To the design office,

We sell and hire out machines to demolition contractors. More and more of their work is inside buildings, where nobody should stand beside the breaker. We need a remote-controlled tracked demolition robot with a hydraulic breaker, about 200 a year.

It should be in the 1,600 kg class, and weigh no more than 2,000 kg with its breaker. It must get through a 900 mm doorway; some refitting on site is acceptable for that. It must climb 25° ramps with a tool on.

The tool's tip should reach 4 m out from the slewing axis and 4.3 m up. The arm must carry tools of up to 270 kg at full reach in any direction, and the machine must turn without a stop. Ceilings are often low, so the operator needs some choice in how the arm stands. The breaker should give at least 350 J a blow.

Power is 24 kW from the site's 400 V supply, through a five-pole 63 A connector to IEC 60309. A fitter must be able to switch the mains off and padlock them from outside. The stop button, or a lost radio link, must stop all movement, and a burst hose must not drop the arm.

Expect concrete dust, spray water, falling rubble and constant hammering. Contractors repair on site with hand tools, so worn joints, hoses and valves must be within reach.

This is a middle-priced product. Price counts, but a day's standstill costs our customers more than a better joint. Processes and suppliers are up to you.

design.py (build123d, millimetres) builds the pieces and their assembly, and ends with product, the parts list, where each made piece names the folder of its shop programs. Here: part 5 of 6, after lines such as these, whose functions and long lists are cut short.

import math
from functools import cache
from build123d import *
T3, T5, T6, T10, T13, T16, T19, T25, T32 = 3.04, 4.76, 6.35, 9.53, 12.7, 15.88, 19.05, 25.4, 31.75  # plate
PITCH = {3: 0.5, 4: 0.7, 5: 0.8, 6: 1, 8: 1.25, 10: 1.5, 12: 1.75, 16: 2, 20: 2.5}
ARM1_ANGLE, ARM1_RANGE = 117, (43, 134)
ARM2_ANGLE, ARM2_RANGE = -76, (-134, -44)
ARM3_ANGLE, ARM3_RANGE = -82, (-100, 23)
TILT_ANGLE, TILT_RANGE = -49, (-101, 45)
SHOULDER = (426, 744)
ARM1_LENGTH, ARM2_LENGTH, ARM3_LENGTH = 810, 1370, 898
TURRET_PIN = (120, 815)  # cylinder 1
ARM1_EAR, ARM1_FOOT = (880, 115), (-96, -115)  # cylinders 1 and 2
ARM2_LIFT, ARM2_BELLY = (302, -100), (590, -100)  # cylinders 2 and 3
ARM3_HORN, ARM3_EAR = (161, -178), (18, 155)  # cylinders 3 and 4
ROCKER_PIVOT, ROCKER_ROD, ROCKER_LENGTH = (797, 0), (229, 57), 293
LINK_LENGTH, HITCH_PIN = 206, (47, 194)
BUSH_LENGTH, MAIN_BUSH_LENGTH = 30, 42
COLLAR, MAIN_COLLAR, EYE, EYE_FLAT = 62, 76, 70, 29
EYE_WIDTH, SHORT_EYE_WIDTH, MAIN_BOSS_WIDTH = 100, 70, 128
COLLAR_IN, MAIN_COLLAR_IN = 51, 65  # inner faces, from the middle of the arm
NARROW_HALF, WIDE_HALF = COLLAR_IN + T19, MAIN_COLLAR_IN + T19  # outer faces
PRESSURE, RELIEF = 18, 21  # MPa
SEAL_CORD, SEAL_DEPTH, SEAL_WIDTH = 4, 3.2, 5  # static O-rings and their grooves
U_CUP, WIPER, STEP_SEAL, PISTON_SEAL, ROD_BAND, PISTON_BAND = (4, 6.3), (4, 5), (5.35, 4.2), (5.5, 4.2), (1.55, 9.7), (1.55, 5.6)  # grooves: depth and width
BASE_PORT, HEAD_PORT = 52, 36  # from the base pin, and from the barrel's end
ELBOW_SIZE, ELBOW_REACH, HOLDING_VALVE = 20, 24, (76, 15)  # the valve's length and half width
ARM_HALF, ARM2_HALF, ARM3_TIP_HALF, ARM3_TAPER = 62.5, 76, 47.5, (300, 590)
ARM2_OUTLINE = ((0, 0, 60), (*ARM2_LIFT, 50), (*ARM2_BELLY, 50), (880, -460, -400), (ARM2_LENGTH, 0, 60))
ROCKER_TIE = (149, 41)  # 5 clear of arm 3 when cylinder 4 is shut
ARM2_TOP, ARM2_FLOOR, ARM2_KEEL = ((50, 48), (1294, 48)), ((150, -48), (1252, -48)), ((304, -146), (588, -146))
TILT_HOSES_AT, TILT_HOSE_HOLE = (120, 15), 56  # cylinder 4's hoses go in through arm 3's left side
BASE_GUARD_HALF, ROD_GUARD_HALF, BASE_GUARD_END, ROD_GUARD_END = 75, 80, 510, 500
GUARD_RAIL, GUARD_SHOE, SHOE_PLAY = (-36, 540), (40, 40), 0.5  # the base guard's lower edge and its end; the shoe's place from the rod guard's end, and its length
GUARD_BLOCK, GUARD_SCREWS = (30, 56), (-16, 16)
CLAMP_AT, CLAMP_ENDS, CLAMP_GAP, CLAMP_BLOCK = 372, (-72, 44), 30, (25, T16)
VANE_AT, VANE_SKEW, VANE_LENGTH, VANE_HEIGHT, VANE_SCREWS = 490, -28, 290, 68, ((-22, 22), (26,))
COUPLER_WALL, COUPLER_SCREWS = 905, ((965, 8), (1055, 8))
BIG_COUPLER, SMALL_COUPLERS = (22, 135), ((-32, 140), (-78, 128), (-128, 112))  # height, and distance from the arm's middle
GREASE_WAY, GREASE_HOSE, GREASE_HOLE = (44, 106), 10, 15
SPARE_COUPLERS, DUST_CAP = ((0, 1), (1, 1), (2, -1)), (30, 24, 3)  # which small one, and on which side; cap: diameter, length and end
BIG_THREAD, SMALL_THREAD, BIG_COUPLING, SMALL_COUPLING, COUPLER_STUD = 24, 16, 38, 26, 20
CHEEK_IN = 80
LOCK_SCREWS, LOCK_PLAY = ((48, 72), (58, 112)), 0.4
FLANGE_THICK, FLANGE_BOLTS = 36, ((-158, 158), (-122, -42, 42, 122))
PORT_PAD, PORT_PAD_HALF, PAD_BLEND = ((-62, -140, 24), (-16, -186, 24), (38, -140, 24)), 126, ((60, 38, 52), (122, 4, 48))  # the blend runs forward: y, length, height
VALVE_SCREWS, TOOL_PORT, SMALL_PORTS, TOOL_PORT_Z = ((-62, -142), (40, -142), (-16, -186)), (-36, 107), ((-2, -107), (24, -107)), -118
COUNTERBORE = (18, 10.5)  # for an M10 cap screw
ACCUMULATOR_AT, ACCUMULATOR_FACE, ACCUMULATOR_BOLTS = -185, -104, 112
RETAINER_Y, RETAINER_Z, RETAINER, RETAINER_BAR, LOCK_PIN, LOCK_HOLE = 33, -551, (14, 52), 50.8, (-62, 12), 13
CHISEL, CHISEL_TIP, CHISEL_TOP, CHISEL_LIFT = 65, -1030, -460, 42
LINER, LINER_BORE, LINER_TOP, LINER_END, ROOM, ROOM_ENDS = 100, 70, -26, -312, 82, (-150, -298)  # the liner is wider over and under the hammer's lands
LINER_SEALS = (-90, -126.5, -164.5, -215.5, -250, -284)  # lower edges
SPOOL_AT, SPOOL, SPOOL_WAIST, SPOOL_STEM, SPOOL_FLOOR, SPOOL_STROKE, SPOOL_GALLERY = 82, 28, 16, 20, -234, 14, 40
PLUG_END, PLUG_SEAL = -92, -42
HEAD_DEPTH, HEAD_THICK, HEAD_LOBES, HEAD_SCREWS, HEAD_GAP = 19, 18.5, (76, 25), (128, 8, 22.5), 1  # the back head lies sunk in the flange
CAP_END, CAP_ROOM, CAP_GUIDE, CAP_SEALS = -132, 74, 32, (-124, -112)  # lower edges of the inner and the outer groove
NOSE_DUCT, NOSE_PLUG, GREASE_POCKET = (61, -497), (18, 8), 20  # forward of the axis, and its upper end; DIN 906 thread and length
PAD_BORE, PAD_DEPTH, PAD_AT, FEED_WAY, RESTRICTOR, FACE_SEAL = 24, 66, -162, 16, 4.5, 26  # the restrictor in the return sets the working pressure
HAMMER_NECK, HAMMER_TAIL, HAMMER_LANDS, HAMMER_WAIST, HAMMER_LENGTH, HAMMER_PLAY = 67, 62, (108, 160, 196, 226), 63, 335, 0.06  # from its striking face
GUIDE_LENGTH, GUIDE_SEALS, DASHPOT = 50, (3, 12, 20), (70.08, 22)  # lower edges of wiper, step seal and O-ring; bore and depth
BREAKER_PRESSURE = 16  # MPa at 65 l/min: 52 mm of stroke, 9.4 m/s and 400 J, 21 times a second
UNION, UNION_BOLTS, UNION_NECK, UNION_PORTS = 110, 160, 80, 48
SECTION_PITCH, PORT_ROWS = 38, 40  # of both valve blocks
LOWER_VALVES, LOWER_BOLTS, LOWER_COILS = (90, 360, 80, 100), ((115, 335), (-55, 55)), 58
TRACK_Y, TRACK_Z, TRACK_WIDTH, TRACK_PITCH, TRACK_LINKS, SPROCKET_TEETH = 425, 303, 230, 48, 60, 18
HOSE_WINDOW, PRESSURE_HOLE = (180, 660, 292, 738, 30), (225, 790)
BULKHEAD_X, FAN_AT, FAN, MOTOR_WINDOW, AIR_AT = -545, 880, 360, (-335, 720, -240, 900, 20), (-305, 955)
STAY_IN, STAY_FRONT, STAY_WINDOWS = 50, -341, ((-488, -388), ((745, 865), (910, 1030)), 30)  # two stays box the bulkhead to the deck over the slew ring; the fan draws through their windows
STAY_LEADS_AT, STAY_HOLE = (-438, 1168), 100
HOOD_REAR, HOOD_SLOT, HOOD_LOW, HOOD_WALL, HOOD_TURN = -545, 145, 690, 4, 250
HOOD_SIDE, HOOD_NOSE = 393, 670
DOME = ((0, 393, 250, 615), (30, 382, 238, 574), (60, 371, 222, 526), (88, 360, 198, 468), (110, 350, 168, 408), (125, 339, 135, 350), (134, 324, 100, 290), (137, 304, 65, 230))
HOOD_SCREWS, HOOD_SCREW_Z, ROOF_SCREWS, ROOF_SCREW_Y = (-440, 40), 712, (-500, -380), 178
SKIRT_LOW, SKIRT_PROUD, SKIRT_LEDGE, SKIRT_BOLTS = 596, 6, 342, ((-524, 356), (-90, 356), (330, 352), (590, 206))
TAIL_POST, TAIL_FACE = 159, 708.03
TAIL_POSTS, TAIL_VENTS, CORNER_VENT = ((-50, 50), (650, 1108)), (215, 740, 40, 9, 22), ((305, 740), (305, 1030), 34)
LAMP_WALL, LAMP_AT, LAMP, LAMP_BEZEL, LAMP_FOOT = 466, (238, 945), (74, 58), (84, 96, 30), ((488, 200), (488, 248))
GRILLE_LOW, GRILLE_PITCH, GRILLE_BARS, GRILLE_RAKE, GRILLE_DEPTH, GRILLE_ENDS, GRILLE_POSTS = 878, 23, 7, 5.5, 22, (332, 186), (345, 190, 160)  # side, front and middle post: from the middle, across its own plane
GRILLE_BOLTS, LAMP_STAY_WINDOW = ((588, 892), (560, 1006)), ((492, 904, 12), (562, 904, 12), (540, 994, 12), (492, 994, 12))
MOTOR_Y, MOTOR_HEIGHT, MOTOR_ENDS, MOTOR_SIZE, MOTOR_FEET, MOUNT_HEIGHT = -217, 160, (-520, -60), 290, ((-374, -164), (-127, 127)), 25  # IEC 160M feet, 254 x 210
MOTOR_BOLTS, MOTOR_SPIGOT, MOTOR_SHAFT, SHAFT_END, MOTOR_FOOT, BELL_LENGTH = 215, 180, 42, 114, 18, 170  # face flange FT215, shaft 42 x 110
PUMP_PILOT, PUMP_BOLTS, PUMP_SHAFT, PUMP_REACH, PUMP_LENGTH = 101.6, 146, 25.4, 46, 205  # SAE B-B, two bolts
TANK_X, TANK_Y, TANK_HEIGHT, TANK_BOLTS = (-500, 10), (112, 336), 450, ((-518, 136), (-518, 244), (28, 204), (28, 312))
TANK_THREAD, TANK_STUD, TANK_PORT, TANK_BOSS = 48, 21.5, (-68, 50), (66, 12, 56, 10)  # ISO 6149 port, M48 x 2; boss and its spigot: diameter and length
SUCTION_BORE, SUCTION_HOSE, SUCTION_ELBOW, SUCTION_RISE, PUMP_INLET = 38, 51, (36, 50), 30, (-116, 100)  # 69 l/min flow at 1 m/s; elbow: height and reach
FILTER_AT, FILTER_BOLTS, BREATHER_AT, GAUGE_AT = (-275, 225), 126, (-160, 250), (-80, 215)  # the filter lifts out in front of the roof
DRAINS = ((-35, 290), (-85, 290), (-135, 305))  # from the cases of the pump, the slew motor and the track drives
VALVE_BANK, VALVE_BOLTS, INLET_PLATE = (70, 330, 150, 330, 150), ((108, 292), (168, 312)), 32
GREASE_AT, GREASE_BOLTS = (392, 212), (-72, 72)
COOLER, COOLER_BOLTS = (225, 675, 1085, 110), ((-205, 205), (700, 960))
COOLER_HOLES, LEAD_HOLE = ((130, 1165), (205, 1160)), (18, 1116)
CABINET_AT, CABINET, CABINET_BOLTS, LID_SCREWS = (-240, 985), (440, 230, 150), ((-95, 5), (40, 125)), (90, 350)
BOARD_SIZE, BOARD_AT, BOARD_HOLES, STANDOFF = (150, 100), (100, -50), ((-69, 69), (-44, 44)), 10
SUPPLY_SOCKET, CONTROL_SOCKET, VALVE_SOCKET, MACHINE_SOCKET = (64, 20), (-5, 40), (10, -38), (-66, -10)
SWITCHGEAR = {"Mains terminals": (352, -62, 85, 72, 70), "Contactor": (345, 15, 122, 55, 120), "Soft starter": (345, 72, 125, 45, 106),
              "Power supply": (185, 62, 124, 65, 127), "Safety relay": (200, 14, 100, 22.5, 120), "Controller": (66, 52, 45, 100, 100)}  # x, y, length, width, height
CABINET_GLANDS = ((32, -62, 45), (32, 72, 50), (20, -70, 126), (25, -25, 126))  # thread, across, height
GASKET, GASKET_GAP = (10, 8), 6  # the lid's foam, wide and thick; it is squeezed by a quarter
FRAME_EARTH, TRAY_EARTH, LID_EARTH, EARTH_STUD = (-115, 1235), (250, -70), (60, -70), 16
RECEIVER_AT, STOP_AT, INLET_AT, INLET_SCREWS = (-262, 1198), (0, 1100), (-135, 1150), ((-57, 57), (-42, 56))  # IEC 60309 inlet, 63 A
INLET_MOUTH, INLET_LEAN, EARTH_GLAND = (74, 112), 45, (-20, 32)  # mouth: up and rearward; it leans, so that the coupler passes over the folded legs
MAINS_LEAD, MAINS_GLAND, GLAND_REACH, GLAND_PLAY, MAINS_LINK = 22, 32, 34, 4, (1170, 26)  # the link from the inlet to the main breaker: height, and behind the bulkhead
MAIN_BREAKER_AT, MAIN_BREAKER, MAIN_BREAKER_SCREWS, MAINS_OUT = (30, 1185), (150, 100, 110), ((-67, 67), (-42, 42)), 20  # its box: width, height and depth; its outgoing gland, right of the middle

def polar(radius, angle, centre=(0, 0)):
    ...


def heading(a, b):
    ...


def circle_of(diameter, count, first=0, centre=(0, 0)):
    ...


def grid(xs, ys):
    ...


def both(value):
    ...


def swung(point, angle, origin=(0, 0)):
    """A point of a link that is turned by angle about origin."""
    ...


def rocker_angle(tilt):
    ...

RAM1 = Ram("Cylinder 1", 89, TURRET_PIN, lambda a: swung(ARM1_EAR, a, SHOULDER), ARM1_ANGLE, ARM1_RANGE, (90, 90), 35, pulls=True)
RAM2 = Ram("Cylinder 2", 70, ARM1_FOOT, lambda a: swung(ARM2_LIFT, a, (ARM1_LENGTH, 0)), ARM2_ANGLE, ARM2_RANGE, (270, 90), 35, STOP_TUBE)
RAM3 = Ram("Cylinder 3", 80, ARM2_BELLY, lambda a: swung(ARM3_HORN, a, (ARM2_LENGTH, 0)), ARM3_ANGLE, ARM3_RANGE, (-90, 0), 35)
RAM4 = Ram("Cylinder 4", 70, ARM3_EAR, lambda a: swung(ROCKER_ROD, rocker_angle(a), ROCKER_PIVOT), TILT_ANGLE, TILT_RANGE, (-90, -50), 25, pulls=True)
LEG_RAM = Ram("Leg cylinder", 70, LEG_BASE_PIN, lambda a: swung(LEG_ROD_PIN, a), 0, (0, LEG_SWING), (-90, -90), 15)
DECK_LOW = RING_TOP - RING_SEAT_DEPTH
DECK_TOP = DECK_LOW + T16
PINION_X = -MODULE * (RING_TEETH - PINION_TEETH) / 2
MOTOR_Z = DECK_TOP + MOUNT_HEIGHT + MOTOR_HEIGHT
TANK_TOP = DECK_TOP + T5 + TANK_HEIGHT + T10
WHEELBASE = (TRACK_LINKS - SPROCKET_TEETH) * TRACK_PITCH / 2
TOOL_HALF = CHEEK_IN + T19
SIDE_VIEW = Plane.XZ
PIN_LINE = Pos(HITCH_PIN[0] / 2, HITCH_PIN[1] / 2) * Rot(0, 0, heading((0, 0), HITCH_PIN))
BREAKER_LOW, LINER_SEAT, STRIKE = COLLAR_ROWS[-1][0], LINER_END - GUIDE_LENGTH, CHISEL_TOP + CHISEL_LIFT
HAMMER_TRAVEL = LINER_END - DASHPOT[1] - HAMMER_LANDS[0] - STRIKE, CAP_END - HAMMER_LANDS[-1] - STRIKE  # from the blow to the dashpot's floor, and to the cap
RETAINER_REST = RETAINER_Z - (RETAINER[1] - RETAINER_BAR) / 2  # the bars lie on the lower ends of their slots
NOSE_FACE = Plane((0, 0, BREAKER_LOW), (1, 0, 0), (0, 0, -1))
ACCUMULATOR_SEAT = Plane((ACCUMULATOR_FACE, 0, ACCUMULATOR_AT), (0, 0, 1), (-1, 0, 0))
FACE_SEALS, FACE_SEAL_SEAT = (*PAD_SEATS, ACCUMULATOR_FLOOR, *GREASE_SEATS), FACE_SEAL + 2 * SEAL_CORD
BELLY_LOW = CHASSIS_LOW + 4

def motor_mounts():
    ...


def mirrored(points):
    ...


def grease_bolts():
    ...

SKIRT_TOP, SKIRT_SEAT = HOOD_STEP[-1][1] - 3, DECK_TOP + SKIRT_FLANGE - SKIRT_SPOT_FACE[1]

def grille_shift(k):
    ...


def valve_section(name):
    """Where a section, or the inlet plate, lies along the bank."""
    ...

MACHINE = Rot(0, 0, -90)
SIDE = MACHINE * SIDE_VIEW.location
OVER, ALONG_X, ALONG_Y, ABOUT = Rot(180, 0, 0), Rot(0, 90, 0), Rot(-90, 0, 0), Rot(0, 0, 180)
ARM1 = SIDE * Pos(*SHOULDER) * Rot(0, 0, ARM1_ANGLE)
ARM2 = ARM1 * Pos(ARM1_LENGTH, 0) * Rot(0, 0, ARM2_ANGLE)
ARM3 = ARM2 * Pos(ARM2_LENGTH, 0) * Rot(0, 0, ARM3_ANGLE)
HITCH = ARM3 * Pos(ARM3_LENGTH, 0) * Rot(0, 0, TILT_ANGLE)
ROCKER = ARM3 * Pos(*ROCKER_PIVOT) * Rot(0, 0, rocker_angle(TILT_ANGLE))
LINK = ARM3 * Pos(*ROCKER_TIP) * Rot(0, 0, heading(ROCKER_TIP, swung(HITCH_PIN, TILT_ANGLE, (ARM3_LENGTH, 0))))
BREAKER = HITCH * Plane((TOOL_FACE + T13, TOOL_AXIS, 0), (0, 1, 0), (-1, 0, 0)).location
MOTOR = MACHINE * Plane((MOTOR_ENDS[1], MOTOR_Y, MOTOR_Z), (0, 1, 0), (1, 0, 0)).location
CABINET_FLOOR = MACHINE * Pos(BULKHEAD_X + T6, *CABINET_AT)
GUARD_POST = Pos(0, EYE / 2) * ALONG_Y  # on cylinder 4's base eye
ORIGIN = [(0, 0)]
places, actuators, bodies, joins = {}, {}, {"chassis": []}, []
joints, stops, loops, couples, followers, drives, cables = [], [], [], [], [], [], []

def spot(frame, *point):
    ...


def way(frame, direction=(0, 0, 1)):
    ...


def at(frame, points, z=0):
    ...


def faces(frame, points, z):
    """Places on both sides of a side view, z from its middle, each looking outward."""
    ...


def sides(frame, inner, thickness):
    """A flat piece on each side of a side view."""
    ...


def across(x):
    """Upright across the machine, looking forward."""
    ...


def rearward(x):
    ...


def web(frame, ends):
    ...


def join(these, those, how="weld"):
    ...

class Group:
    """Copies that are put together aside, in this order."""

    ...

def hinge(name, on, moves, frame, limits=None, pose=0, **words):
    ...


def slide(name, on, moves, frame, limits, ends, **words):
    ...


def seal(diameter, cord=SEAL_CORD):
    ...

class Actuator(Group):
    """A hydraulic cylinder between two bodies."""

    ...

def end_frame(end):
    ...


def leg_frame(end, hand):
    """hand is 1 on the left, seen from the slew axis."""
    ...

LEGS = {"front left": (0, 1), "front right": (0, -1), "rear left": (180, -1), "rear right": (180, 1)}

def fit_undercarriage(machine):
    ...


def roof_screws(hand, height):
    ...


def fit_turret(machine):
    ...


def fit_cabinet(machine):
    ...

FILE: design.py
def fit_power_unit(machine):
    front, back = across(BULKHEAD_X + T6), rearward(BULKHEAD_X)
    machine.put("Cooler", back)
    machine.screw("Bolt M8x20", *at(front, grid(*COOLER_BOLTS)))
    inlet = back * Pos(-INLET_AT[0], INLET_AT[1])
    machine.put("Mains inlet", inlet)
    machine.screw("Cap screw M6x12", *at(inlet, grid(*INLET_SCREWS), 6))
    switch = back * Pos(-MAIN_BREAKER_AT[0], MAIN_BREAKER_AT[1])
    machine.put("Main breaker", switch)
    machine.put("Main breaker handle", switch * Pos(0, 0, MAIN_BREAKER[2]), with_last=True)
    machine.screw("Cap screw M6x12", *at(switch, grid(*MAIN_BREAKER_SCREWS), 6), come=150)
    machine.put("Air nipple", back * Pos(-AIR_AT[0], AIR_AT[1]), come=30)
    machine.put("Small coupler nut", front * Pos(*AIR_AT), come=30)
    machine.put("Grommet 44", *at(across(BULKHEAD_X), COOLER_HOLES), come=30)
    machine.put("Grommet 24", across(BULKHEAD_X) * Pos(*LEAD_HOLE), come=30)
    machine.put(f"Grommet {STAY_HOLE}", *faces(SIDE, [STAY_LEADS_AT], STAY_IN), come=30)

    unit = Group("pump unit", "turret")
    motor = unit.put("Motor", MOTOR) + unit.put("Motor rotor", MOTOR, body="pump drive", with_last=True)
    unit.put("Coupling", MOTOR, body="pump drive")
    unit.put("Bell housing", MOTOR)
    unit.screw("Bolt M12x35", *at(MOTOR, circle_of(MOTOR_BOLTS, 4, 45), 14))
    unit.put("Pump", MOTOR * Pos(0, 0, BELL_LENGTH))
    unit.put("Pump shaft", MOTOR * Pos(0, 0, BELL_LENGTH), body="pump drive", with_last=True)
    unit.screw("Bolt M12x30", *at(MOTOR, circle_of(PUMP_BOLTS, 2), BELL_LENGTH + 14))
    machine.put("Motor mount", *at(MACHINE, motor_mounts(), DECK_TOP))
    machine.add(unit, MACHINE, (0, -500, 0))
    for y in MOTOR_FEET[1]:
        feet = at(MACHINE, grid(MOTOR_FEET[0], [MOTOR_Y + y]), DECK_TOP + MOUNT_HEIGHT + MOTOR_FOOT)
        machine.washered("Bolt M10x35", *feet, washer="Heavy washer", then=[(60, 0, 0), (0, math.copysign(600, y), 0)])
    hinge("pump drive", "turret", "pump drive", MOTOR)
    drives.append({"joint": "pump drive", "by": motor, "rated": 156, "peak": 390, "speed": 8820})  # 24 kW at 1470 rpm

    tank, top = Group("tank", "turret"), MACHINE * Pos(0, 0, TANK_TOP)
    floor = tank.put("Tank floor", MACHINE * Pos(0, 0, DECK_TOP))
    halves = [MACHINE * Pos(sum(TANK_X) / 2, sum(TANK_Y) / 2, DECK_TOP + T5) * Rot(0, 0, turn) for turn in (0, 180)]
    walls = tank.put("Tank wall", *halves, come=(100, -100, 0), weld=floor)
    join(walls[:1], walls[1:])
    ports = [half * Pos((TANK_X[1] - TANK_X[0]) / 2, *TANK_PORT) * ALONG_X for half in halves]
    tank.put("Tank boss", *ports, come=50, weld=walls)
    tank.put("Tank lid", top * Pos(0, 0, -T10), weld=walls)
    tank.put("Suction elbow", ports[0] * Pos(0, 0, TANK_BOSS[1]) * Rot(0, 0, -SUCTION_RISE), come=50)
    tank.put("Drain plug", ports[1] * Pos(0, 0, TANK_BOSS[1]), come=50)
    tank.put("Return filter", top * Pos(*FILTER_AT))
    tank.screw("Bolt M8x20", *at(top, circle_of(FILTER_BOLTS, 2, 90, FILTER_AT), 10))
    tank.put("Breather", top * Pos(*BREATHER_AT))
    tank.put("Oil sensor", top * Pos(*GAUGE_AT), come=350)
    tank.put("Drain hose tail", *at(top, DRAINS), come=30)
    machine.add(tank, MACHINE, (0, 500, 0))
    machine.screw("Bolt M10x20", *at(MACHINE, TANK_BOLTS, DECK_TOP + T5), come=[(0, 0, 560), (0, 400, 0)])
    machine.put("Valve bank", MACHINE * Pos(0, 0, DECK_TOP), come=(0, 400, 0))
    machine.screw("Cap screw M10x25", *at(MACHINE, grid(*VALVE_BOLTS), DECK_TOP + 12))
    machine.put("Grease pump", MACHINE * Pos(*GREASE_AT, DECK_TOP))
    machine.screw("Bolt M8x25", *at(MACHINE, grease_bolts(), DECK_TOP + 10), come=400)
    for name, hand in ("left", 1), ("right", -1):
        machine.put(f"Skirt {name}", MACHINE, come=(0, 900 * hand, 0))
    machine.screw("Bolt M8x25", *at(MACHINE, mirrored(SKIRT_BOLTS), SKIRT_SEAT), come=700)
    fit_cabinet(machine)
    machine.put("Receiver", front * Pos(*RECEIVER_AT), come=(-400, 0, 0))
    machine.screw("Cap screw M6x12", *at(front * Pos(*RECEIVER_AT), grid(both(52), [0]), 5), come=900)


def fit_covers(machine):
    for side, hand in ("left", 1), ("right", -1):
        level = lambda x, z, thickness: MACHINE * Pos(x, 0, z) if hand > 0 else MACHINE * Pos(x, 0, z + thickness) * OVER
        upright = lambda x, thickness: across(x) if hand > 0 else rearward(x + thickness)
        grille = Group(f"{side} grille", "turret")
        foot = grille.put("Lamp foot", level(0, DECK_TOP, T6))
        wall = grille.put("Lamp wall", upright(LAMP_WALL, T6), come=(0, 100, 0), weld=foot)
        grille.put("Lamp stay", sides(SIDE, GRILLE_POSTS[1] - T6, T6)[hand > 0], come=(200, 0, 0), weld=wall)
        lamp = across(LAMP_WALL + T6) * Pos(hand * LAMP_AT[0], LAMP_AT[1])
        case = grille.put("Lamp", lamp)
        grille.put("Lamp lens", lamp, with_last=True, glue=case)
        grille.screw("Bolt M8x16", lamp * Pos(0, 0, -T6) * OVER)
        guard, corner = Group(f"{side} lamp guard", "turret"), MACHINE * Rot(0, 0, 45 * hand) * SIDE_VIEW.location
        posts = guard.put("Grille front post", sides(SIDE, GRILLE_POSTS[1], T5)[hand > 0])
        bars = guard.put("Grille bar", *[level(grille_shift(k), GRILLE_LOW + k * GRILLE_PITCH, T5) for k in range(GRILLE_BARS)], come=(100, 100, 0), weld=posts)
        guard.put("Grille middle post", sides(corner, GRILLE_POSTS[2], T5)[hand < 0], come=(-100, 0, 0), weld=bars)
        guard.put("Grille side post", upright(GRILLE_POSTS[0], T5), come=(-100, 0, 0), weld=bars)
        grille.add(guard, MACHINE, (100, 100 * hand, 0))
        outboard = lambda y: faces(SIDE, GRILLE_BOLTS, y)[2 * (hand > 0):][:2]
        grille.screw("Bolt M8x25", *outboard(GRILLE_POSTS[1] + T5))
        grille.put("Lock nut M8", *[place * OVER for place in outboard(GRILLE_POSTS[1] - T6)], come=20)
        machine.add(grille, MACHINE, 500)
        machine.screw("Bolt M8x20", *at(MACHINE, [(x, hand * y) for x, y in LAMP_FOOT], DECK_TOP + T6), come=[(0, 0, 212), (500, 0, 0)])
        machine.put(f"Hood {side}", MACHINE, come=(500, 500 * hand, 0))
        machine.washered("Button screw M8x20", *roof_screws(hand, DOME[-1][0]))
    machine.washered("Bolt M8x20", *faces(SIDE, grid(HOOD_SCREWS, [HOOD_SCREW_Z]), HOOD_SIDE))

    tail, skin = Group("tail", "turret"), rearward(-TAIL_FACE)
    tail.put("Tail cover", MACHINE * ABOUT)
    tail.put("Stop button", skin * Pos(*STOP_AT), come=60)
    tail.put("Stop button nut", skin * Pos(*STOP_AT, -HOOD_WALL - 0.03) * OVER, come=60)
    machine.add(tail, MACHINE, (-400, 0, 0))
    machine.washered("Button screw M8x20", *at(skin, grid(*TAIL_POSTS)))


# ---------------------------------------------------------------- Arm and breaker

def weld_arm(arm, frame, far, near, webs, bosses, collars, shut=False):
    """far, near: the side plates; webs: (piece, place) from the bottom up; bosses and collars: (piece, points, width or inner face).
    shut: the ends of the two upper webs are welded across, to the bosses or else to each other."""
    plates = arm.put(*far)
    inside = [copy for piece, place in webs for copy in arm.put(piece, place, come=(0, 400, 0) if place is frame else 400)]
    seats = [arm.put(piece, *at(frame, points, -width / 2)) for piece, points, width in bosses]
    plates = arm.put(*near) + plates
    join(plates, inside + sum(seats, []))
    if shut and bosses:
        join(inside[-2:], sum(seats, []))
    elif shut:
        join(inside[-2:-1], inside[-1:])
    for piece, points, inner in collars:
        arm.put(piece, *faces(frame, points, inner), come=60, weld=plates)
    for (piece, points, width), hosts in zip(bosses, seats):
        arm.bushes(frame, hosts, points, width, *(("Main bush", MAIN_BUSH_LENGTH) if piece == "Main boss" else ()))
        arm.put("Grease nipple", *[place * Pos(0, -(MAIN_COLLAR if piece == "Main boss" else EYE) / 2) * Rot(90, 0, 0) for place in at(frame, points)], come=40)
    return arm


def build_arm_one():
    near, far = sides(ARM1, ARM_HALF - T10, T10)
    return weld_arm(Group("arm 1", "arm 1"), ARM1, ("Arm 1 side", far), ("Arm 1 side", near), [("Arm 1 front", ARM1), ("Arm 1 back", ARM1)],
                    [("Main boss", [(0, 0), (ARM1_LENGTH, 0)], MAIN_BOSS_WIDTH)], [("Narrow collar", [ARM1_EAR, ARM1_FOOT], COLLAR_IN)], shut=True)

def build_arm_two():
    near, far = sides(ARM2, ARM2_HALF - T10, T10)
    webs = [("Arm 2 keel", web(ARM2, ARM2_KEEL)), ("Arm 2 floor", ARM2), ("Arm 2 top", web(ARM2, ARM2_TOP))]
    arm = weld_arm(Group("arm 2", "arm 2"), ARM2, ("Arm 2 side", far), ("Arm 2 side", near), webs, [],
                   [("Main collar", [(0, 0), (ARM2_LENGTH, 0)], MAIN_COLLAR_IN), ("Wide collar", [ARM2_LIFT, ARM2_BELLY], COLLAR_IN)], shut=True)
    vane = webs[-1][1] * Pos(VANE_AT - ARM2_TOP[0][0], 0, T6) * Rot(0, 0, 90 + VANE_SKEW)
    arm.put("Vane", vane)
    arm.screw("Bolt M6x12", *at(vane, grid(*VANE_SCREWS), T5))
    arm.put("Clamp spacer", *faces(ARM2, grid([CLAMP_AT], CLAMP_ENDS), ARM2_HALF))
    near, far = sides(ARM2 * Pos(CLAMP_AT, 0), ARM2_HALF + CLAMP_GAP, T6)
    arm.put("Hose clamp", near)
    arm.put("Hose clamp", far, come=-300)
    arm.screw("Bolt M8x45", *faces(ARM2, grid([CLAMP_AT], CLAMP_ENDS), ARM2_HALF + CLAMP_GAP + T6))
    manifold = Group("shield", "arm 2")
    shield = manifold.put("Shield", ARM2 * Pos(0, ARM2_OUTLINE[0][2]) * ALONG_Y)
    for side, hand in ("right", 1), ("left", -1):
        manifold.put(f"Coupler bracket {side}", ARM2, come=(0, -100, 0), weld=shield)
    arm.add(manifold, ARM2, (0, 300, 0))
    arm.screw("Bolt M8x16", *faces(ARM2, COUPLER_SCREWS, ARM2_HALF + T6))
    arm.put(f"Grommet {GREASE_HOLE}", coupler_place(GREASE_WAY, 1) * Pos(0, 0, -T6), come=30)
    big = [coupler_place(BIG_COUPLER, hand) for hand in (1, -1)]
    small = {(k, hand): coupler_place(coupler, hand) for hand in (1, -1) for k, coupler in enumerate(SMALL_COUPLERS)}
    spare = [small.pop(key) for key in SPARE_COUPLERS]
    for piece, nut, seats in ("Tool coupler", "Tool coupler nut", big), ("Small coupler", "Small coupler nut", small.values()), ("Spare coupler", "Small coupler nut", spare):
        couplers = arm.put(piece, *seats, come=500)
        arm.put(nut, *[seat * Pos(0, 0, -T6) * OVER for seat in seats], come=80)
    arm.put("Dust cap", *[seat * Pos(0, 0, 3 * SMALL_COUPLING) for seat in spare], come=30, press=couplers)
    return arm


def coupler_place(coupler, hand):
    return ARM2 * Pos(COUPLER_WALL + T6, coupler[0], hand * coupler[1]) * ALONG_X


def build_arm_three():
    arm = weld_arm(Group("arm 3", "arm 3"), ARM3, ("Arm 3 side left", ARM3), ("Arm 3 side right", ARM3), [("Arm 3 floor", ARM3), ("Arm 3 top", ARM3)],
                   [("Main boss", ORIGIN, MAIN_BOSS_WIDTH), ("Tip boss", [ROCKER_PIVOT, (ARM3_LENGTH, 0)], EYE_WIDTH)], [("Narrow collar", [ARM3_HORN, ARM3_EAR], COLLAR_IN)])
    arm.put(f"Grommet {TILT_HOSE_HOLE}", ARM3 * Pos(*TILT_HOSES_AT, T10 - ARM_HALF) * OVER, come=30)
    return arm


def build_breaker():
    breaker, level = Group("breaker", "hitch"), lambda z, x=0: BREAKER * Pos(x, 0, z)
    body = breaker.put("Breaker body", BREAKER)
    thrust = breaker.put("Thrust bush", BREAKER, come=-280, press=body)
    breaker.put("Nose bush", level(BREAKER_LOW), come=-130, press=body)
    breaker.put("Duct plug", BREAKER * NOSE_FACE.location * Pos(NOSE_DUCT[0], 0), come=30)

    def sealed(piece, frame, come, *seals):
        """seals: piece, place and way in of each."""
        group = Group(piece.lower(), "hitch")
        copy = group.put(piece, frame)
        for ring, place, way_on in seals:
            group.put(ring, place, come=way_on)
        breaker.add(group, BREAKER, come)
        return copy

    o_ring = lambda bore, low, way_on, x=0: (seal(bore - 7), level(low + SEAL_WIDTH / 2, x), way_on)
    wiper, step, static = [LINER_SEAT + low for low in GUIDE_SEALS]
    guide = sealed("Hammer guide", level(LINER_SEAT), 450, (f"Step seal {HAMMER_NECK}", level(step + STEP_SEAL[1]) * OVER, -50), (f"Wiper {HAMMER_NECK}", level(wiper + WIPER[1]) * OVER, 30), o_ring(LINER, static, 50))
    liner = sealed("Liner", BREAKER, 420, *[o_ring(LINER, low, -300) for low in LINER_SEALS])
    hammer = breaker.put("Hammer", level(STRIKE), come=460, body="hammer")
    cap = sealed("Liner cap", BREAKER, 160, (f"Step seal {HAMMER_TAIL}", level(CAP_SEALS[0]), -40), o_ring(ROOM, CAP_SEALS[1], -50))
    spool = breaker.put("Spool", level(SPOOL_FLOOR, SPOOL_AT), come=260, body="spool")
    plug = sealed("Spool plug", level(0, SPOOL_AT), 120, o_ring(SPOOL, PLUG_SEAL, 40, SPOOL_AT))
    breaker.put(seal(FACE_SEAL), *[BREAKER * seat.location * Pos(0, 0, -SEAL_DEPTH / 2) for seat in FACE_SEALS], come=60)
    breaker.put("Back head", level(-HEAD_DEPTH), come=60)
    breaker.screw("Cap screw M10x25", *at(BREAKER, circle_of(*HEAD_SCREWS), HEAD_THICK - COUNTERBORE[1] - HEAD_DEPTH), come=50)
    chisel = breaker.put("Chisel", BREAKER, come=-320, body="chisel")
    bars = breaker.put("Retainer", *[BREAKER * Pos(0, y, RETAINER_REST) * ALONG_X for y in both(RETAINER_Y)], come=-200)
    flank = BREAKER * SIDE_VIEW.location
    breaker.put("Lock pin", flank * Pos(LOCK_PIN[0], RETAINER_REST, -60), come=160, press=body)
    for side, hand in ("right", 1), ("left", -1):
        breaker.put(f"Valve cover {side}", flank * Pos(0, 0, hand * PORT_PAD_HALF), come=300 * hand)
    breaker.screw("Cap screw M10x20", *faces(flank, VALVE_SCREWS[:2], PORT_PAD_HALF + T16 - COUNTERBORE[1]), come=50)
    breaker.screw("Bolt M10x35", *faces(flank, VALVE_SCREWS[2:], PORT_PAD_HALF + T16))
    seat = BREAKER * ACCUMULATOR_SEAT.location
    breaker.put("Accumulator", seat)
    breaker.screw("Cap screw M10x30", *at(seat, circle_of(ACCUMULATOR_BOLTS, 6), 14))
    breaker.put("Tool hose tail", *at(BREAKER, grid(TOOL_PORT[:1], both(TOOL_PORT[1])), TOOL_PORT_Z))
    breaker.put("Grease hose tail", *at(BREAKER, SMALL_PORTS, TOOL_PORT_Z))

    slide("blow", "hitch", "hammer", level(STRIKE), HAMMER_TRAVEL, (hammer + guide, hammer + cap))
    area = math.pi * (HAMMER_NECK ** 2 - HAMMER_TAIL ** 2) / 4
    drives.append({"joint": "blow", "by": liner + hammer, "rated": round(area * BREAKER_PRESSURE), "peak": round(area * PRESSURE), "speed": 9000})
    slide("spool", "hitch", "spool", level(SPOOL_FLOOR, SPOOL_AT), (0, SPOOL_STROKE), (spool + body, spool + plug), holds_by="load")
    slide("chisel", "hitch", "chisel", level(CHISEL_TOP), (0, CHISEL_LIFT), (chisel + bars[:1], chisel + thrust), holds_by="load")
    return breaker


def swing_on_rocker(direction):
    """How far a piece turns on the rocker over the whole tilt, from its direction at each tilt angle."""
    turn = lambda a: direction(a) - rocker_angle(a)
    turns = [turn(a) - turn(TILT_ANGLE) for a in range(TILT_RANGE[0], TILT_RANGE[1] + 1)]
    return min(turns) - 30, max(turns) + 30  # its pin has no stop: the linkage turns it 30 less each way


def fit_arm(machine):
    elbow, wrist = (ARM1_LENGTH, 0), (ARM2_LENGTH, 0)
    rams = (Actuator("cylinder 1", RAM1, SIDE, "turret", "arm 1", (90, 180)), Actuator("cylinder 2", RAM2, ARM1, "arm 1", "arm 2", (-90, 180)),
            Actuator("cylinder 3", RAM3, ARM2, "arm 2", "arm 3"), Actuator("cylinder 4", RAM4, ARM3, "arm 3", "rocker"))
    machine.add(rams[0], SIDE, (0, 500, 0))
    machine.pivot("Wide pin", SIDE, TURRET_PIN, WIDE_HALF, "turret")
    machine.add(build_arm_one(), SIDE, (600, 100, 0))
    machine.pivot("Main pin", SIDE, SHOULDER, WIDE_HALF, "turret", "Main pin cap")
    machine.pivot("Narrow pin", ARM1, ARM1_EAR, NARROW_HALF, "arm 1")
    machine.add(rams[1], SIDE, (600, 0, 0))
    machine.pivot("Narrow pin", ARM1, ARM1_FOOT, NARROW_HALF, "arm 1")
    machine.add(build_arm_two(), ARM2, (600, 60, 0))
    machine.pivot("Main pin", ARM1, elbow, WIDE_HALF, "arm 2", "Main pin cap")
    machine.pivot("Wide pin", ARM2, ARM2_LIFT, WIDE_HALF, "arm 2")
    machine.add(rams[2], ARM2, (400, -120, 0))
    machine.pivot("Wide pin", ARM2, ARM2_BELLY, WIDE_HALF, "arm 2")
    machine.add(build_arm_three(), ARM2, (600, 0, 0))
    machine.pivot("Main pin", ARM2, wrist, WIDE_HALF, "arm 2", "Main pin cap")
    machine.pivot("Narrow pin", ARM3, ARM3_HORN, NARROW_HALF, "arm 3")

    near, far = sides(ROCKER, COLLAR_IN, T19)
    rocker = Group("rocker", "rocker")
    tie = rocker.put("Rocker tie", ROCKER * Pos(*ROCKER_TIE))
    rocker.put("Rocker", near, weld=tie)
    rocker.put("Rocker", far, come=-300, weld=tie)
    machine.add(rocker, ARM3, (0, 400, 0))
    machine.pivot("Rocker pin", ROCKER, (0, 0), NARROW_HALF, "rocker", "Flush cap")
    tilt, post = rams[3], rams[3].frame * GUARD_POST
    machine.add(tilt, tilt.frame, (0, 400, 0))
    guards, outer = Group("cylinder guards", tilt.body), Group("rod guard", "rod guard")
    cover = outer.put("Rod guard", tilt.tip)
    outer.put("Guard shoe", *sides(tilt.tip, ROD_GUARD_HALF - T3 - T6, T6), come=(0, -50, 0), weld=cover)
    guards.put("Base guard", tilt.frame)
    guards.add(outer, tilt.frame, (250, 0, 0))
    machine.pivot("Narrow pin", ARM3, ARM3_EAR, NARROW_HALF, "arm 3", "Guard cap",
                  lambda: machine.pivot("Narrow pin", ROCKER, ROCKER_ROD, NARROW_HALF, "rocker", "Guard cap", lambda: machine.add(guards, tilt.frame, (0, 300, 0))))
    machine.screw("Button screw M8x16", *at(post, grid([0], GUARD_SCREWS), T32 + T3), body=tilt.body)

    link = Group("link", "link")
    tube = link.put("Link tube", LINK * Pos(EYE_FLAT, 0) * ALONG_X)
    link.eye("Link eye", LINK, weld=tube)
    link.eye("Link eye", LINK * Pos(LINK_LENGTH, 0) * ABOUT, weld=tube)
    machine.add(link, SIDE, (400, 0, 0))
    machine.pivot("Narrow pin", ROCKER, (ROCKER_LENGTH, 0), NARROW_HALF, "rocker")

    # A tool is changed by hand: two screws free the lock, and the two pins are drawn by their heads. The cheeks have bores where a hook would be quicker
    hitch, pins, line = Group("hitch", "hitch"), [(0, 0), HITCH_PIN], HITCH * Pos(0, 0, TOOL_HALF) * PIN_LINE
    plate = hitch.put("Tool plate", BREAKER)
    cheeks = hitch.put("Hitch cheek", *sides(HITCH, CHEEK_IN, T19), come=(-200, 0, 0), weld=plate)
    hitch.put("Pin spacer", *faces(HITCH, pins, EYE_WIDTH / 2 + 0.5), come=-40, weld=cheeks)
    hitch.add(build_breaker(), BREAKER, -300)
    hitch.screw("Bolt M16x70", *at(BREAKER * OVER, grid(*FLANGE_BOLTS), FLANGE_THICK))
    hitch.put("Lock nut M16", *at(BREAKER, grid(*FLANGE_BOLTS), T13), come=30)
    machine.add(hitch, BREAKER, -400)
    machine.put("Tool pin", *[line * Rot(0, 0, turn) * Pos(-math.hypot(*HITCH_PIN) / 2, 0) * OVER for turn in (0, 180)], come=-250, body="hitch")
    machine.put("Hitch lock", line, body="hitch")
    machine.screw("Bolt M12x30", *at(HITCH, LOCK_SCREWS, TOOL_HALF + T16), body="hitch")

    axes = (("arm 1", "turret", "arm 1", ARM1, ARM1_RANGE, ARM1_ANGLE), ("arm 2", "arm 1", "arm 2", ARM2, ARM2_RANGE, ARM2_ANGLE),
            ("arm 3", "arm 2", "arm 3", ARM3, ARM3_RANGE, ARM3_ANGLE), ("tilt", "arm 3", "hitch", HITCH, TILT_RANGE, TILT_ANGLE))
    for axis, ram, sense in zip(axes, rams, (-1, 1, 1, -1)):
        hinge(*axis, holds_by=ram.locked)  # held and stopped inside its cylinder
        stops.extend({"joint": axis[0], "at": end, "between": pair} for end, pair in zip(joints[-1]["range"], ram.ends[::sense]))
    hinge("rocker", "arm 3", "rocker", ROCKER, [rocker_angle(a) for a in TILT_RANGE], rocker_angle(TILT_ANGLE))
    hinge("link", "rocker", "link", LINK, swing_on_rocker(lambda a: heading(polar(ROCKER_LENGTH, rocker_angle(a), ROCKER_PIVOT), swung(HITCH_PIN, a, (ARM3_LENGTH, 0)))))
    loops.append({"between": ["link", "hitch"], "at": spot(HITCH, *HITCH_PIN), "axis": way(HITCH)})
    hinge("rod guard", "rocker", "rod guard", tilt.tip, swing_on_rocker(lambda a: heading(ARM3_EAR, swung(ROCKER_ROD, rocker_angle(a), ROCKER_PIVOT))))
    shoe = GUARD_SHOE[0] + GUARD_SHOE[1] / 2 - ROD_GUARD_END
    loops.append({"between": [tilt.body, "rod guard"], "type": "slot", "at": spot(tilt.tip, shoe, GUARD_RAIL[0]), "axis": way(tilt.frame), "along": way(tilt.frame, FORWARD)})


# ---------------------------------------------------------------- Hoses and leads

FORWARD, BACKWARD, LEFT, RIGHT, UP, DOWN = (1, 0, 0), (-1, 0, 0), (0, 1, 0), (0, -1, 0), (0, 0, 1), (0, 0, -1)
BANK_TOP, BANK_FACE = DECK_TOP + VALVE_BANK[4], VALVE_BANK[2] + 30


def on(body, frame, *points):
    """Points (x, y, z), or (x, y, z, direction), that move with a body."""
    return [(body, Vector(*spot(frame, *p[:3])), Vector(*way(frame, p[3])) if len(p) > 3 else None) for p in points]


def turret(*points):
    return on("turret", MACHINE, *points)


def chassis(*points):
    return on("chassis", MACHINE, *points)


def hose(d, *runs, finish="black rubber"):
    stations, through = sum(runs, []), []
    for k, (body, point, direction) in enumerate(stations):
        chords = [(b[1] - a[1]).normalized() for a, b in zip(stations[max(k - 1, 0):k + 1], stations[max(k - 1, 0) + 1:k + 2])]
        through.append([body, [round(v, 1) for v in point], [round(v, 3) + 0 for v in (direction or sum(chords, Vector())).normalized()]])
    cables.append({"d": d, "finish": finish, "through": through})


def into_elbow(name, port):
    """Into a cylinder's elbow, or into the holding valve that stands in its place."""
    ram, (length, half) = actuators[name], HOLDING_VALVE
    if port not in ram.held:
        return on(ram.body, ram.elbows[port], (ELBOW_REACH, 0, 14, BACKWARD))
    if ram.ram is RAM4 and not port:
        return on(ram.body, ram.fittings[port], (length - 24, 0, 16, DOWN))
    return on(ram.body, ram.elbows[port], (length, 0, 6, BACKWARD) if port else (half, 0, 8, BACKWARD))


def lay_pilot_lines():
    """Pressure in the hose to a cylinder's other port opens each holding valve. The lines wind round the barrel from port to port."""
    end = HOLDING_VALVE[0] - 12
    for name, actuator in actuators.items():
        ram, body = actuator.ram, actuator.body
        (first, last), run = ram.ports, ram.barrel_end - HEAD_PORT - BASE_PORT
        for held in actuator.held:
            aside = (-14, 14)[held] * (len(actuator.held) - 1)
            winding = [(BASE_PORT + run * along, *polar(ram.tube / 2 + 10, 90 + aside - first - (last - first) * round_it)) for along, round_it in ((0.35, 0.2), (0.5, 0.5), (0.65, 0.8))]
            between, source = along_barrel(name, *winding[::1 if held else -1]), actuator.fittings[1 - held]
            if 1 - held in actuator.held:
                start = on(body, source, (end, -11, -9, FORWARD))
            else:
                (_, middle, _), = on(body, source, (0, 0, 8))
                out = (between[0][1] - middle).normalized()
                start = [(body, middle + out * (ELBOW_SIZE / 2 - 1), out)]
            hose(6, start, between, on(body, actuator.fittings[held], (end, 11, -9, BACKWARD)))


def along_barrel(name, *points):
    return on(actuators[name].body, actuators[name].frame, *points)


def from_bank(section, port):
    return turret((valve_section(section), BANK_FACE + 20 + PORT_ROWS * port, BANK_TOP, UP))


def coupler_end(coupler, hand, front=False):
    size = BIG_COUPLING if coupler is BIG_COUPLER else SMALL_COUPLING
    return on("arm 2", coupler_place(coupler, hand), (0, 0, 5 * size if front else -70, UP))


def into_breaker(x, y):
    return on("hitch", BREAKER, (x, y, TOOL_PORT_Z + 55, DOWN))


def lay_undercarriage_hoses():
    """The union brings pressure and return down to the lower valves, and takes their load signal and the track drives' leak oil up."""
    start, top = LOWER_VALVES[0], BELLY_LOW + LOWER_VALVES[3] - 40
    for z, x in (440, 25), (466, 65):
        hose(20, chassis((UNION / 2, 0, z, FORWARD), (start + x, 0, top, DOWN)))
    hose(8, chassis((*polar(UNION / 2, -30), 414, FORWARD), (start + 12, -28, top, DOWN)))
    for hand in both(1):
        drive_port = lambda dx, dz: chassis((dx - WHEELBASE / 2, (TRACK_Y - 114) * hand, TRACK_Z + dz, (0, hand, 0)))
        for k in range(2):
            hose(14, chassis((start, 60 * hand, 342 + 26 * k, BACKWARD), (-90, 62 * hand, 345 + 26 * k), (-260, 66 * hand, 372 + 24 * k), (-344, 135 * hand, 384 + 22 * k, (-0.3, hand, 0)), (-440, 215 * hand, 335 + 30 * k)),
                 drive_port(0, 36 * k - 18))
        hose(10, chassis((-51, 20 * hand, 425, BACKWARD), (-275, 45 * hand, 412), (-362, 135 * hand, 395, (-0.3, hand, 0)), (-465, 210 * hand, 350)), drive_port(-32, 0))
    for corner, (end, hand) in LEGS.items():
        ahead, leg, name = (-1 if end else 1), leg_frame(end, hand), f"{corner} cylinder"
        for port, (low, high) in enumerate(((370, 50), (345, 22))):
            feed = chassis(*[(x, 22 * hand * ahead, low, (ahead, 0, 0)) for x in (LOWER_VALVES[ahead > 0], 400 * ahead)])
            window = on("chassis", end_frame(end), (-150, 22 * hand, high, FORWARD), (-75, 24 * hand, high, (1, 0.2 * hand, 0)))
            beside_valve = along_barrel(name, (30, -58, 26), (130, -50, 27), (255, -57, 6))
            inside = on("chassis", leg, (-175, high + 8, 0), (-112, 68, 4)) + beside_valve if port else on("chassis", leg, (-180, 62, 0), (-112, 100, 0))
            hose(12, feed, window, inside, into_elbow(name, port))


def lay_turret_hoses():
    """The bank's inlet plate passes pressure and return on to the union, and its shuttle valve sends the higher of the two blocks' load signals to the pump."""
    pump = lambda *points: on("turret", MOTOR * Pos(0, 0, BELL_LENGTH), *points)
    drain = lambda k: turret((*DRAINS[k], TANK_TOP + 55, DOWN))
    union = [turret((x, y, DECK_LOW + 70, DOWN)) for x, y in circle_of(UNION_PORTS, 4, 45)]
    elbow, inlet = polar(SUCTION_ELBOW[1], 180 - SUCTION_RISE, (sum(TANK_Y) / 2 + TANK_PORT[0], DECK_TOP + T5 + TANK_PORT[1])), valve_section("inlet")
    suction = turret((TANK_X[1] + TANK_BOSS[1] + SUCTION_ELBOW[0], *elbow, (0, *polar(1, 180 - SUCTION_RISE))),
                     (51, 24, 733, (-0.12, -1, 0)), (45, -52, 725, (0, -1, -0.18)), (67, -134.5, 709, (0.5, -0.866, -0.16)), (127.5, -195, 699, (0.866, -0.5, -0.06)))
    hose(SUCTION_HOSE, suction, pump((0, *PUMP_INLET, UP)))
    hose(24, turret((PRESSURE_HOLE[0], MOTOR_Y + 72, 800, LEFT), (PRESSURE_HOLE[0], 74, 790, LEFT), (inlet, BANK_FACE, 760, LEFT)))
    hose(8, turret((inlet, BANK_FACE, 700, RIGHT), (196, -74, 700), (192, -112, 745), (190, MOTOR_Y + 72, 790, RIGHT)))  # load sensing
    hose(14, turret((185, MOTOR_Y + 72, 845, LEFT), (110, -112, 885), (32, -92, 815), (40, 10, 780), (46, 120, 800), (46, 255, 1040), (25, 290, 1195)), drain(0))
    (y0, z0), (y1, z1) = COOLER_HOLES
    hose(24, from_bank("inlet", 2), turret((165, 288, 930), (90, 245, 1050), (10, 175, 1145), (-220, y0, z0), (BULKHEAD_X, y0, z0, BACKWARD), (-622, y0, COOLER[2], DOWN)))
    hose(24, turret((-612, y1, COOLER[2], UP), (BULKHEAD_X, y1, z1, (1, 0, -0.1)), (FILTER_AT[0] - 66, FILTER_AT[1], TANK_TOP + 40, FORWARD)))
    for port, (x, z) in enumerate(((12, 0), (-24, 30))):
        hose(20, from_bank("inlet", port), turret((125, 178 + 20 * port, 860 + z), (25 + x / 2, 92 - 10 * port, 835 + z), (x, 14, 775 + z / 2)), union[2 * port])
    hose(8, turret((inlet, BANK_FACE, 672, RIGHT), (160, 125, 690), (75, 100, 745), (8, 50, 745)), union[1])
    hose(10, turret((*circle_of(UNION_PORTS, 4, 45)[3], DECK_LOW + 70, UP), (2, -18, 754), (-23, -5, 813), (-70, 61, 924), (-92, 87, 1080), (-126, 166, 1220), (DRAINS[2][0], 269, 1217)), drain(2))
    for port, y in enumerate(both(18)):
        hose(12, from_bank("slew", port), turret((58, 165 + 10 * port, 832 + 14 * port), (14, 88, 790 + 16 * port), (-60, 40 + y, 822 + y / 2), (PINION_X + 78, y, DECK_TOP + 190, BACKWARD)))
    hose(10, turret((PINION_X, 0, DECK_TOP + 250, UP), (-190, 60, 990), (-150, 88, 1110), (-110, 150, 1231), (DRAINS[1][0], 258, 1217)), drain(1))
    hose(14, from_bank("cylinder 1", 0), turret((110, 185, 920), (45, 115, 905)), into_elbow("cylinder 1", 0))
    hose(14, from_bank("cylinder 1", 1), turret((115, 220, 945), (35, 100, 940)), along_barrel("cylinder 1", (215, 88, -22), (330, 84, 0)), into_elbow("cylinder 1", 1))
    hose(14, from_bank("cylinder 2", 0), turret((250, 170, 925), (440, 122, 915), (545, 105, 820)), into_elbow("cylinder 2", 0))
    hose(14, from_bank("cylinder 2", 1), turret((171, 250, 901), (253, 256, 989), (371, 243, 969), (449, 170, 914)), along_barrel("cylinder 2", (342, 34, -48, (0.91, 0.26, 0.31))), into_elbow("cylinder 2", 1))


def up_the_arm(offset, hand):
    """From beside arm 1 to the clamp on arm 2; offset places a hose in the row."""
    return (on("arm 1", ARM1, (430, 40 + offset, 108 * hand), (565, 36 + offset, 108 * hand), (680, 14 + offset, 112 * hand))
            + on("arm 2", ARM2, (40, offset - 22, 116 * hand), (190, offset + 8, 104 * hand), (CLAMP_AT, offset, (ARM2_HALF + CLAMP_GAP / 2) * hand, FORWARD)))


def lay_arm_hoses():
    def right_loop(offset):
        """Under the hood each hose has the loop that the arm draws out at full reach."""
        return turret((395 + offset / 2, -215 + offset, 735 - offset / 3), (415 + offset / 2, -285 + offset / 2, 850), (370 - offset / 2, -245, 965 + offset / 2), (300 - offset, -140, 1010)) + up_the_arm(offset, 1)

    def right(offset, section, port, x, z):
        """From a port so high on the bank's face, through both of the turret's cheeks at x and z."""
        return turret((valve_section(section), BANK_FACE, port, RIGHT), (x, 74, z), (x, -60, z), (312 + (x - 250) / 2, -146 + (x - 250) * 0.7, z)) + right_loop(offset)

    def left(offset, section, port):
        loop = turret((280 + offset / 2, 290 + 8 * port, 890), (370 - offset / 3, 318 - offset / 4, 955), (415 - offset / 2, 240 - offset / 3, 1030 - offset / 2), (315 + offset / 2, 140, 1040 - offset / 3))
        return from_bank(section, port) + loop + up_the_arm(offset, -1)

    # On the right: the tool's feed, a spare pair on the tool's section, flushing air and cylinder 3. On the left: the tool's return, cylinder 4, a drain and cylinder 3.
    arm_two = lambda *points: on("arm 2", ARM2, *points)
    hose(26, right(11, "tool", 684, 260, 699), arm_two((600, 18, 108)), coupler_end(BIG_COUPLER, 1))
    hose(16, right(-11, "tool", 653, 236, 686), arm_two((600, -14, 112)), coupler_end(SMALL_COUPLERS[0], 1))
    hose(16, right(-28, "tool", 715, 236, 708), arm_two((600, -36, 110)), coupler_end(SMALL_COUPLERS[1], 1))
    air = turret((BULKHEAD_X + 18, *AIR_AT, FORWARD), (-100, -335, 950), (240, -335, 850), (330, -320, 760))
    hose(12, air, right_loop(-43)[1:], arm_two((600, -56, 112)), coupler_end(SMALL_COUPLERS[2], 1))
    hose(13, right(-56.5, "cylinder 3", 695, 214, 697), arm_two((600, -72, 114), (761, -139, 107), (881, -179, 62, (0.94, 0.05, -0.34))), into_elbow("cylinder 3", 1))
    hose(26, left(18, "tool", 2), arm_two((600, 20, -108)), coupler_end(BIG_COUPLER, -1))
    for k, (offset, section, port) in enumerate(((-6, "cylinder 4", 0), (-22, "cylinder 4", 1), (-38, "tool", 1))):
        hose(14, left(offset, section, port), arm_two((600, offset - 8 - 5 * k, -112)), coupler_end(SMALL_COUPLERS[k], -1))
    hose(13, left(-54, "cylinder 3", 0), arm_two((450, -105, -97), (510, -175, -72)), into_elbow("cylinder 3", 0))

    # Cylinder 4's hoses pass the wrist outside both links and close to its axis, where no edges close on them. The grommet in arm 3's side keeps them there
    arm_three, (x, y) = lambda *points: on("arm 3", ARM3, *points), TILT_HOSES_AT
    ways = (arm_two((1192, -27, -113, (1, 0.25, 0))) + arm_three((56, -16, -112, (0.84, 0.53, 0.12)), (x - 3, y - 11, -61, (0.24, 0.17, 0.95))),
            arm_two((1228, 2, -113, (1, 0.15, 0))) + arm_three((54, 12, -108, (0.93, 0.33, 0.14)), (x + 1, y + 6, -58, (0.49, 0.27, 0.83)), (185, 68, 15)))
    for port, past_the_wrist in enumerate(ways):
        hose(14, coupler_end(SMALL_COUPLERS[1 - port], -1, True), past_the_wrist, into_elbow("cylinder 4", port))

    # The breaker's feed shares a spiral wrap with its grease and air lines
    wrap = lambda shift: (on("arm 3", ARM3, (223, 190, 138 + shift), (354, 247, 142 + shift), (510, 267, 146 + shift), (639, 234, 150 + shift))
                          + on("hitch", HITCH, (-221, 11, 150 + shift), (-74, 52, 150 + shift), (50, 58, 146 + shift)))
    hose(26, coupler_end(BIG_COUPLER, 1, True), arm_two((1258, -5, 135)), on("arm 3", ARM3, (42, -2, 135), (118, 95, 135)), wrap(-5), into_breaker(TOOL_PORT[0], -TOOL_PORT[1]))
    hose(44, wrap(0), on("hitch", BREAKER, (TOOL_PORT[0] + 2, -TOOL_PORT[1] - 12, -40)), finish="black plastic")
    hose(50, arm_three((132, 99, 141), (148, 115, 141)))  # the strap that gathers them
    hose(10, coupler_end(SMALL_COUPLERS[2], 1, True), arm_two((1228, -108, 114), (1327, -85, 122)), on("arm 3", ARM3, (125, 72, 150)), wrap(14), into_breaker(*SMALL_PORTS[0]))
    grease = turret((GREASE_AT[0], GREASE_AT[1] - 38, DECK_TOP + 50, RIGHT), (310, 122, 712), (256, 60, 724), (256, -60, 724), (322, -126, 725))
    hose(GREASE_HOSE, grease, right_loop(30), arm_two((600, 40, 100), (COUPLER_WALL, *GREASE_WAY, FORWARD), (1190, 42, 106, FORWARD), (1285, 72, 108), (1352, 58, 118)), on("arm 3", ARM3, (60, 75, 148)), wrap(14), into_breaker(*SMALL_PORTS[1]))
    wrap = on("arm 3", ARM3, (467, 286, -130), (640, 324, -130), (791, 328, -130)) + on("hitch", HITCH, (-203, 204, -132), (-94, 205, -138), (10, 165, -146))
    hose(26, coupler_end(BIG_COUPLER, -1, True), arm_two((1258, -5, -135)), on("arm 3", ARM3, (42, -2, -135), (160, 125, -133), (330, 228, -130)), wrap, on("hitch", HITCH, (118, 80, -126)), into_breaker(*TOOL_PORT))
    hose(34, wrap, finish="black plastic")

def lay_leads():
    length, height = CABINET[0], CABINET[2]
    cabinet = lambda *points: on("turret", CABINET_FLOOR, *points)
    gland = lambda k, dy=0, dz=0: cabinet(*[(x, CABINET_GLANDS[k][1] + dy, CABINET_GLANDS[k][2] + dz, FORWARD) for x in (length - 12, length + 28)])
    face = lambda name, k: cabinet((SWITCHGEAR[name][0] + SWITCHGEAR[name][2] / 2, *CABINET_GLANDS[k][1:], FORWARD))
    through = BULKHEAD_X + GLAND_REACH  # the glands' mouths
    in_stay = lambda hand, dx, dz, lean: turret((STAY_LEADS_AT[0] + dx, hand * (STAY_IN + T6 / 2), STAY_LEADS_AT[1] + dz, (lean, 1, 0)))
    socket = lambda x, y, sense=UP: cabinet((BOARD_AT[0] + x, BOARD_AT[1] + y, T5 + STANDOFF + 14, sense))

    def terminal(name, end, dy=0, sense=UP):
        """On the shoulder at the unit's front (1) or rear (-1) end."""
        x, y, long, _, high = SWITCHGEAR[name]
        return cabinet((x + end * (long / 2 - 7), y + dy, T5 + 0.7 * high, sense))

    link = lambda y: turret((BULKHEAD_X - MAINS_LINK[1], y, MAINS_LINK[0], LEFT))
    hose(MAINS_LEAD, link(INLET_AT[0] + 50), link(MAIN_BREAKER_AT[0] - MAIN_BREAKER[0] / 2))
    hose(MAINS_LEAD, face("Mains terminals", 0), gland(0), turret((25, -257, 1099), (-57, -189, 1209), (-320, -170, 1199)), in_stay(-1, 19, 19, -0.37),
         turret((through, MAIN_BREAKER_AT[0] - MAINS_OUT, MAIN_BREAKER_AT[1], BACKWARD)))
    hose(22, face("Soft starter", 1), gland(1), turret((14, -135, 972), (MOTOR_ENDS[1] - 20, -100, MOTOR_Z + 92, BACKWARD)))
    for d, start, apex, end in ((8, terminal("Mains terminals", -1), (300, -30, 112), terminal("Contactor", -1, -10, DOWN)), (8, terminal("Contactor", 1), (401, 44, 124), terminal("Soft starter", 1, 0, DOWN)),
                                (5, terminal("Mains terminals", -1, 20), (272, 0, 108), terminal("Power supply", 1, -10, DOWN)), (5, terminal("Power supply", 1, 15), (246, 45, 142), terminal("Safety relay", 1, 5, DOWN)),
                                (4, terminal("Safety relay", 1, -5), (267, 18, 114), terminal("Contactor", -1, 12, DOWN)), (5, terminal("Power supply", -1), (105, 60, 122), terminal("Controller", 1, 8, DOWN)),
                                (4, terminal("Controller", 1, 36), (200, 102, 146), terminal("Soft starter", -1, 10, DOWN)), (5, terminal("Safety relay", -1), (156, -12, 112), socket(*SUPPLY_SOCKET, DOWN)),
                                (8, terminal("Controller", 1, -20), (92, 8, 104), socket(*CONTROL_SOCKET, DOWN)), (5, terminal("Power supply", -1, -24), (132, -8, 128), socket(SUPPLY_SOCKET[0] - 4, SUPPLY_SOCKET[1], DOWN))):
        hose(d, start, cabinet(apex), end, finish="grey plastic")
    tray_stud, earth = cabinet((*TRAY_EARTH, T5 + EARTH_STUD, UP)), "green plastic"
    hose(5, turret((through, INLET_AT[0] - EARTH_GLAND[0], INLET_AT[1] + EARTH_GLAND[1], FORWARD), (through + 27, FRAME_EARTH[0], 1209, UP), (BULKHEAD_X + T6 + EARTH_STUD, *FRAME_EARTH, BACKWARD)), finish=earth)
    hose(5, tray_stud, cabinet((280, -84, 90)), terminal("Mains terminals", -1, -26, DOWN), finish=earth)
    hose(5, tray_stud, cabinet((262, -20, 62), (266, 50, 96)), terminal("Soft starter", -1, -10, DOWN), finish=earth)
    hose(5, tray_stud, cabinet((200, -60, 70), (100, -55, 80), (*LID_EARTH, height + GASKET_GAP - EARTH_STUD, UP)), finish=earth)
    behind = lambda dy, dz: turret((-12, -250 + dy, 1125 + dz), (-75, -215 + dy, 1156 + dz), (-330, -150 + dy, 1158 + dz))
    crossing = lambda dx, dz: in_stay(-1, dx, dz - 24, -0.3) + in_stay(1, dx, dz - 24, 0.3) + turret((-320, 132 - dx, 1122 + dz), (-40, 160 - dx, 1113 + dz))
    hose(12, socket(*VALVE_SOCKET), cabinet((190, -82, 120)), gland(2), turret((-22, -268, 1140, LEFT), (-75, -222, 1172, BACKWARD), (-330, -172, 1172)), crossing(-10, 4), turret((70, 215, 1090), (127, 285, BANK_TOP, DOWN)))
    receiver = lambda dz: turret((-420, -225, 1180 + dz), (BULKHEAD_X + T6 + 44, RECEIVER_AT[0], RECEIVER_AT[1] + dz, BACKWARD))
    ends = (turret((100, -300, 1060), (360, -310, 1010), (430, -255, 935), (LAMP_WALL + T6, -LAMP_AT[0], LAMP_AT[1] - 28, FORWARD)),
            receiver(12),  # its two stop contacts
            in_stay(-1, 3, -34, -0.6) + turret((BULKHEAD_X, LEAD_HOLE[0] - 4, LEAD_HOLE[1], BACKWARD), (-620, 6, 1106), (40 - TAIL_FACE, *STOP_AT, BACKWARD)),
            receiver(-4),
            in_stay(-1, 10, -34, -0.6) + turret((BULKHEAD_X, LEAD_HOLE[0] + 4, LEAD_HOLE[1], BACKWARD), (-590, 35, COOLER[2], DOWN)),
            crossing(18, -4)[:2] + turret((-360, 92, 1040), (-300, 88, 780), (-140, 45, 695), (-40, 0, DECK_LOW + 55, FORWARD)),
            crossing(16, 14)[:2] + turret((-300, 118, 1190), (-140, 190, 1190), (*GAUGE_AT, TANK_TOP + 44, DOWN)),
            crossing(6, 4) + turret((150, 225, 1085), (370, LAMP_AT[0], 935), (LAMP_WALL + T6, LAMP_AT[0], LAMP_AT[1] - 28, FORWARD)),
            crossing(14, 4) + turret((160, 215, 1095), (340, GREASE_AT[1], 985), (*GREASE_AT, DECK_TOP + 244, DOWN)))
    for k, (end, (dy, dz)) in enumerate(zip(ends, ORIGIN + circle_of(12, 8))):
        source = terminal("Safety relay", -1, 18 - 12 * k) + cabinet((185, -2 - 7 * k, 138)) if k in (1, 2) else socket(MACHINE_SOCKET[0], MACHINE_SOCKET[1] + 14 - 3.5 * k) + cabinet((120, -32 + dy, 116 + dz), (230, -25 + dy, 126 + dz))
        hose(4, source, gland(3, dy, dz), behind(dy, dz) if k else [], end)
    hose(8, chassis((0, UNION / 2, 470, LEFT), (70, 100, 476), (LOWER_VALVES[0] + 40, LOWER_COILS, BELLY_LOW + LOWER_VALVES[3] + 20, DOWN)))


def lay_out():
    machine = Group("machine", "chassis")
    fit_undercarriage(machine)
    fit_turret(machine)
    fit_arm(machine)
    fit_power_unit(machine)
    fit_covers(machine)
    lay_undercarriage_hoses()
    lay_turret_hoses()
    lay_arm_hoses()
    lay_pilot_lines()
    lay_leads()
    return machine.steps


# ---------------------------------------------------------------- What each piece is made of, or bought as

YELLOW, GREY, DARK, BLACK, ZINC, BRIGHT = "#f9ae1c paint", "#40464d paint", "#27292c paint", "#17181a paint", "zinc steel", "steel"
STEEL, ALLOY, IRON = "structural steel S355", "alloy steel 42CrMo4", "ductile iron"
STANDARDS = {"Bolt": "ISO4017", "Cap screw": "ISO4762", "Button screw": "ISO7380", "Countersunk screw": "ISO10642", "Lock nut": "ISO7040", "Washer": "ISO7089", "O-ring": "ORING"}
RAMS = RAM1, RAM2, RAM3, RAM4, LEG_RAM


def made(material, finish, names, **words):
    return {name: {"folder": name.lower().replace(" ", "_"), "material": material, "finish": finish, **words} for name in names.split(", ")}


def bought(name, finish, grams, *threads, material="steel"):
    return {"bought": name, "finish": finish, "material": material, "grams": grams, **({"threads": sum(threads, [])} if threads else {})}


def thread(male, d, start, end, points=ORIGIN, pitch=None, frame=Pos()):
    return [{"male": male, "d": d, "pitch": pitch or PITCH[d], "from": spot(frame, *p, start), "to": spot(frame, *p, end)} for p in points]
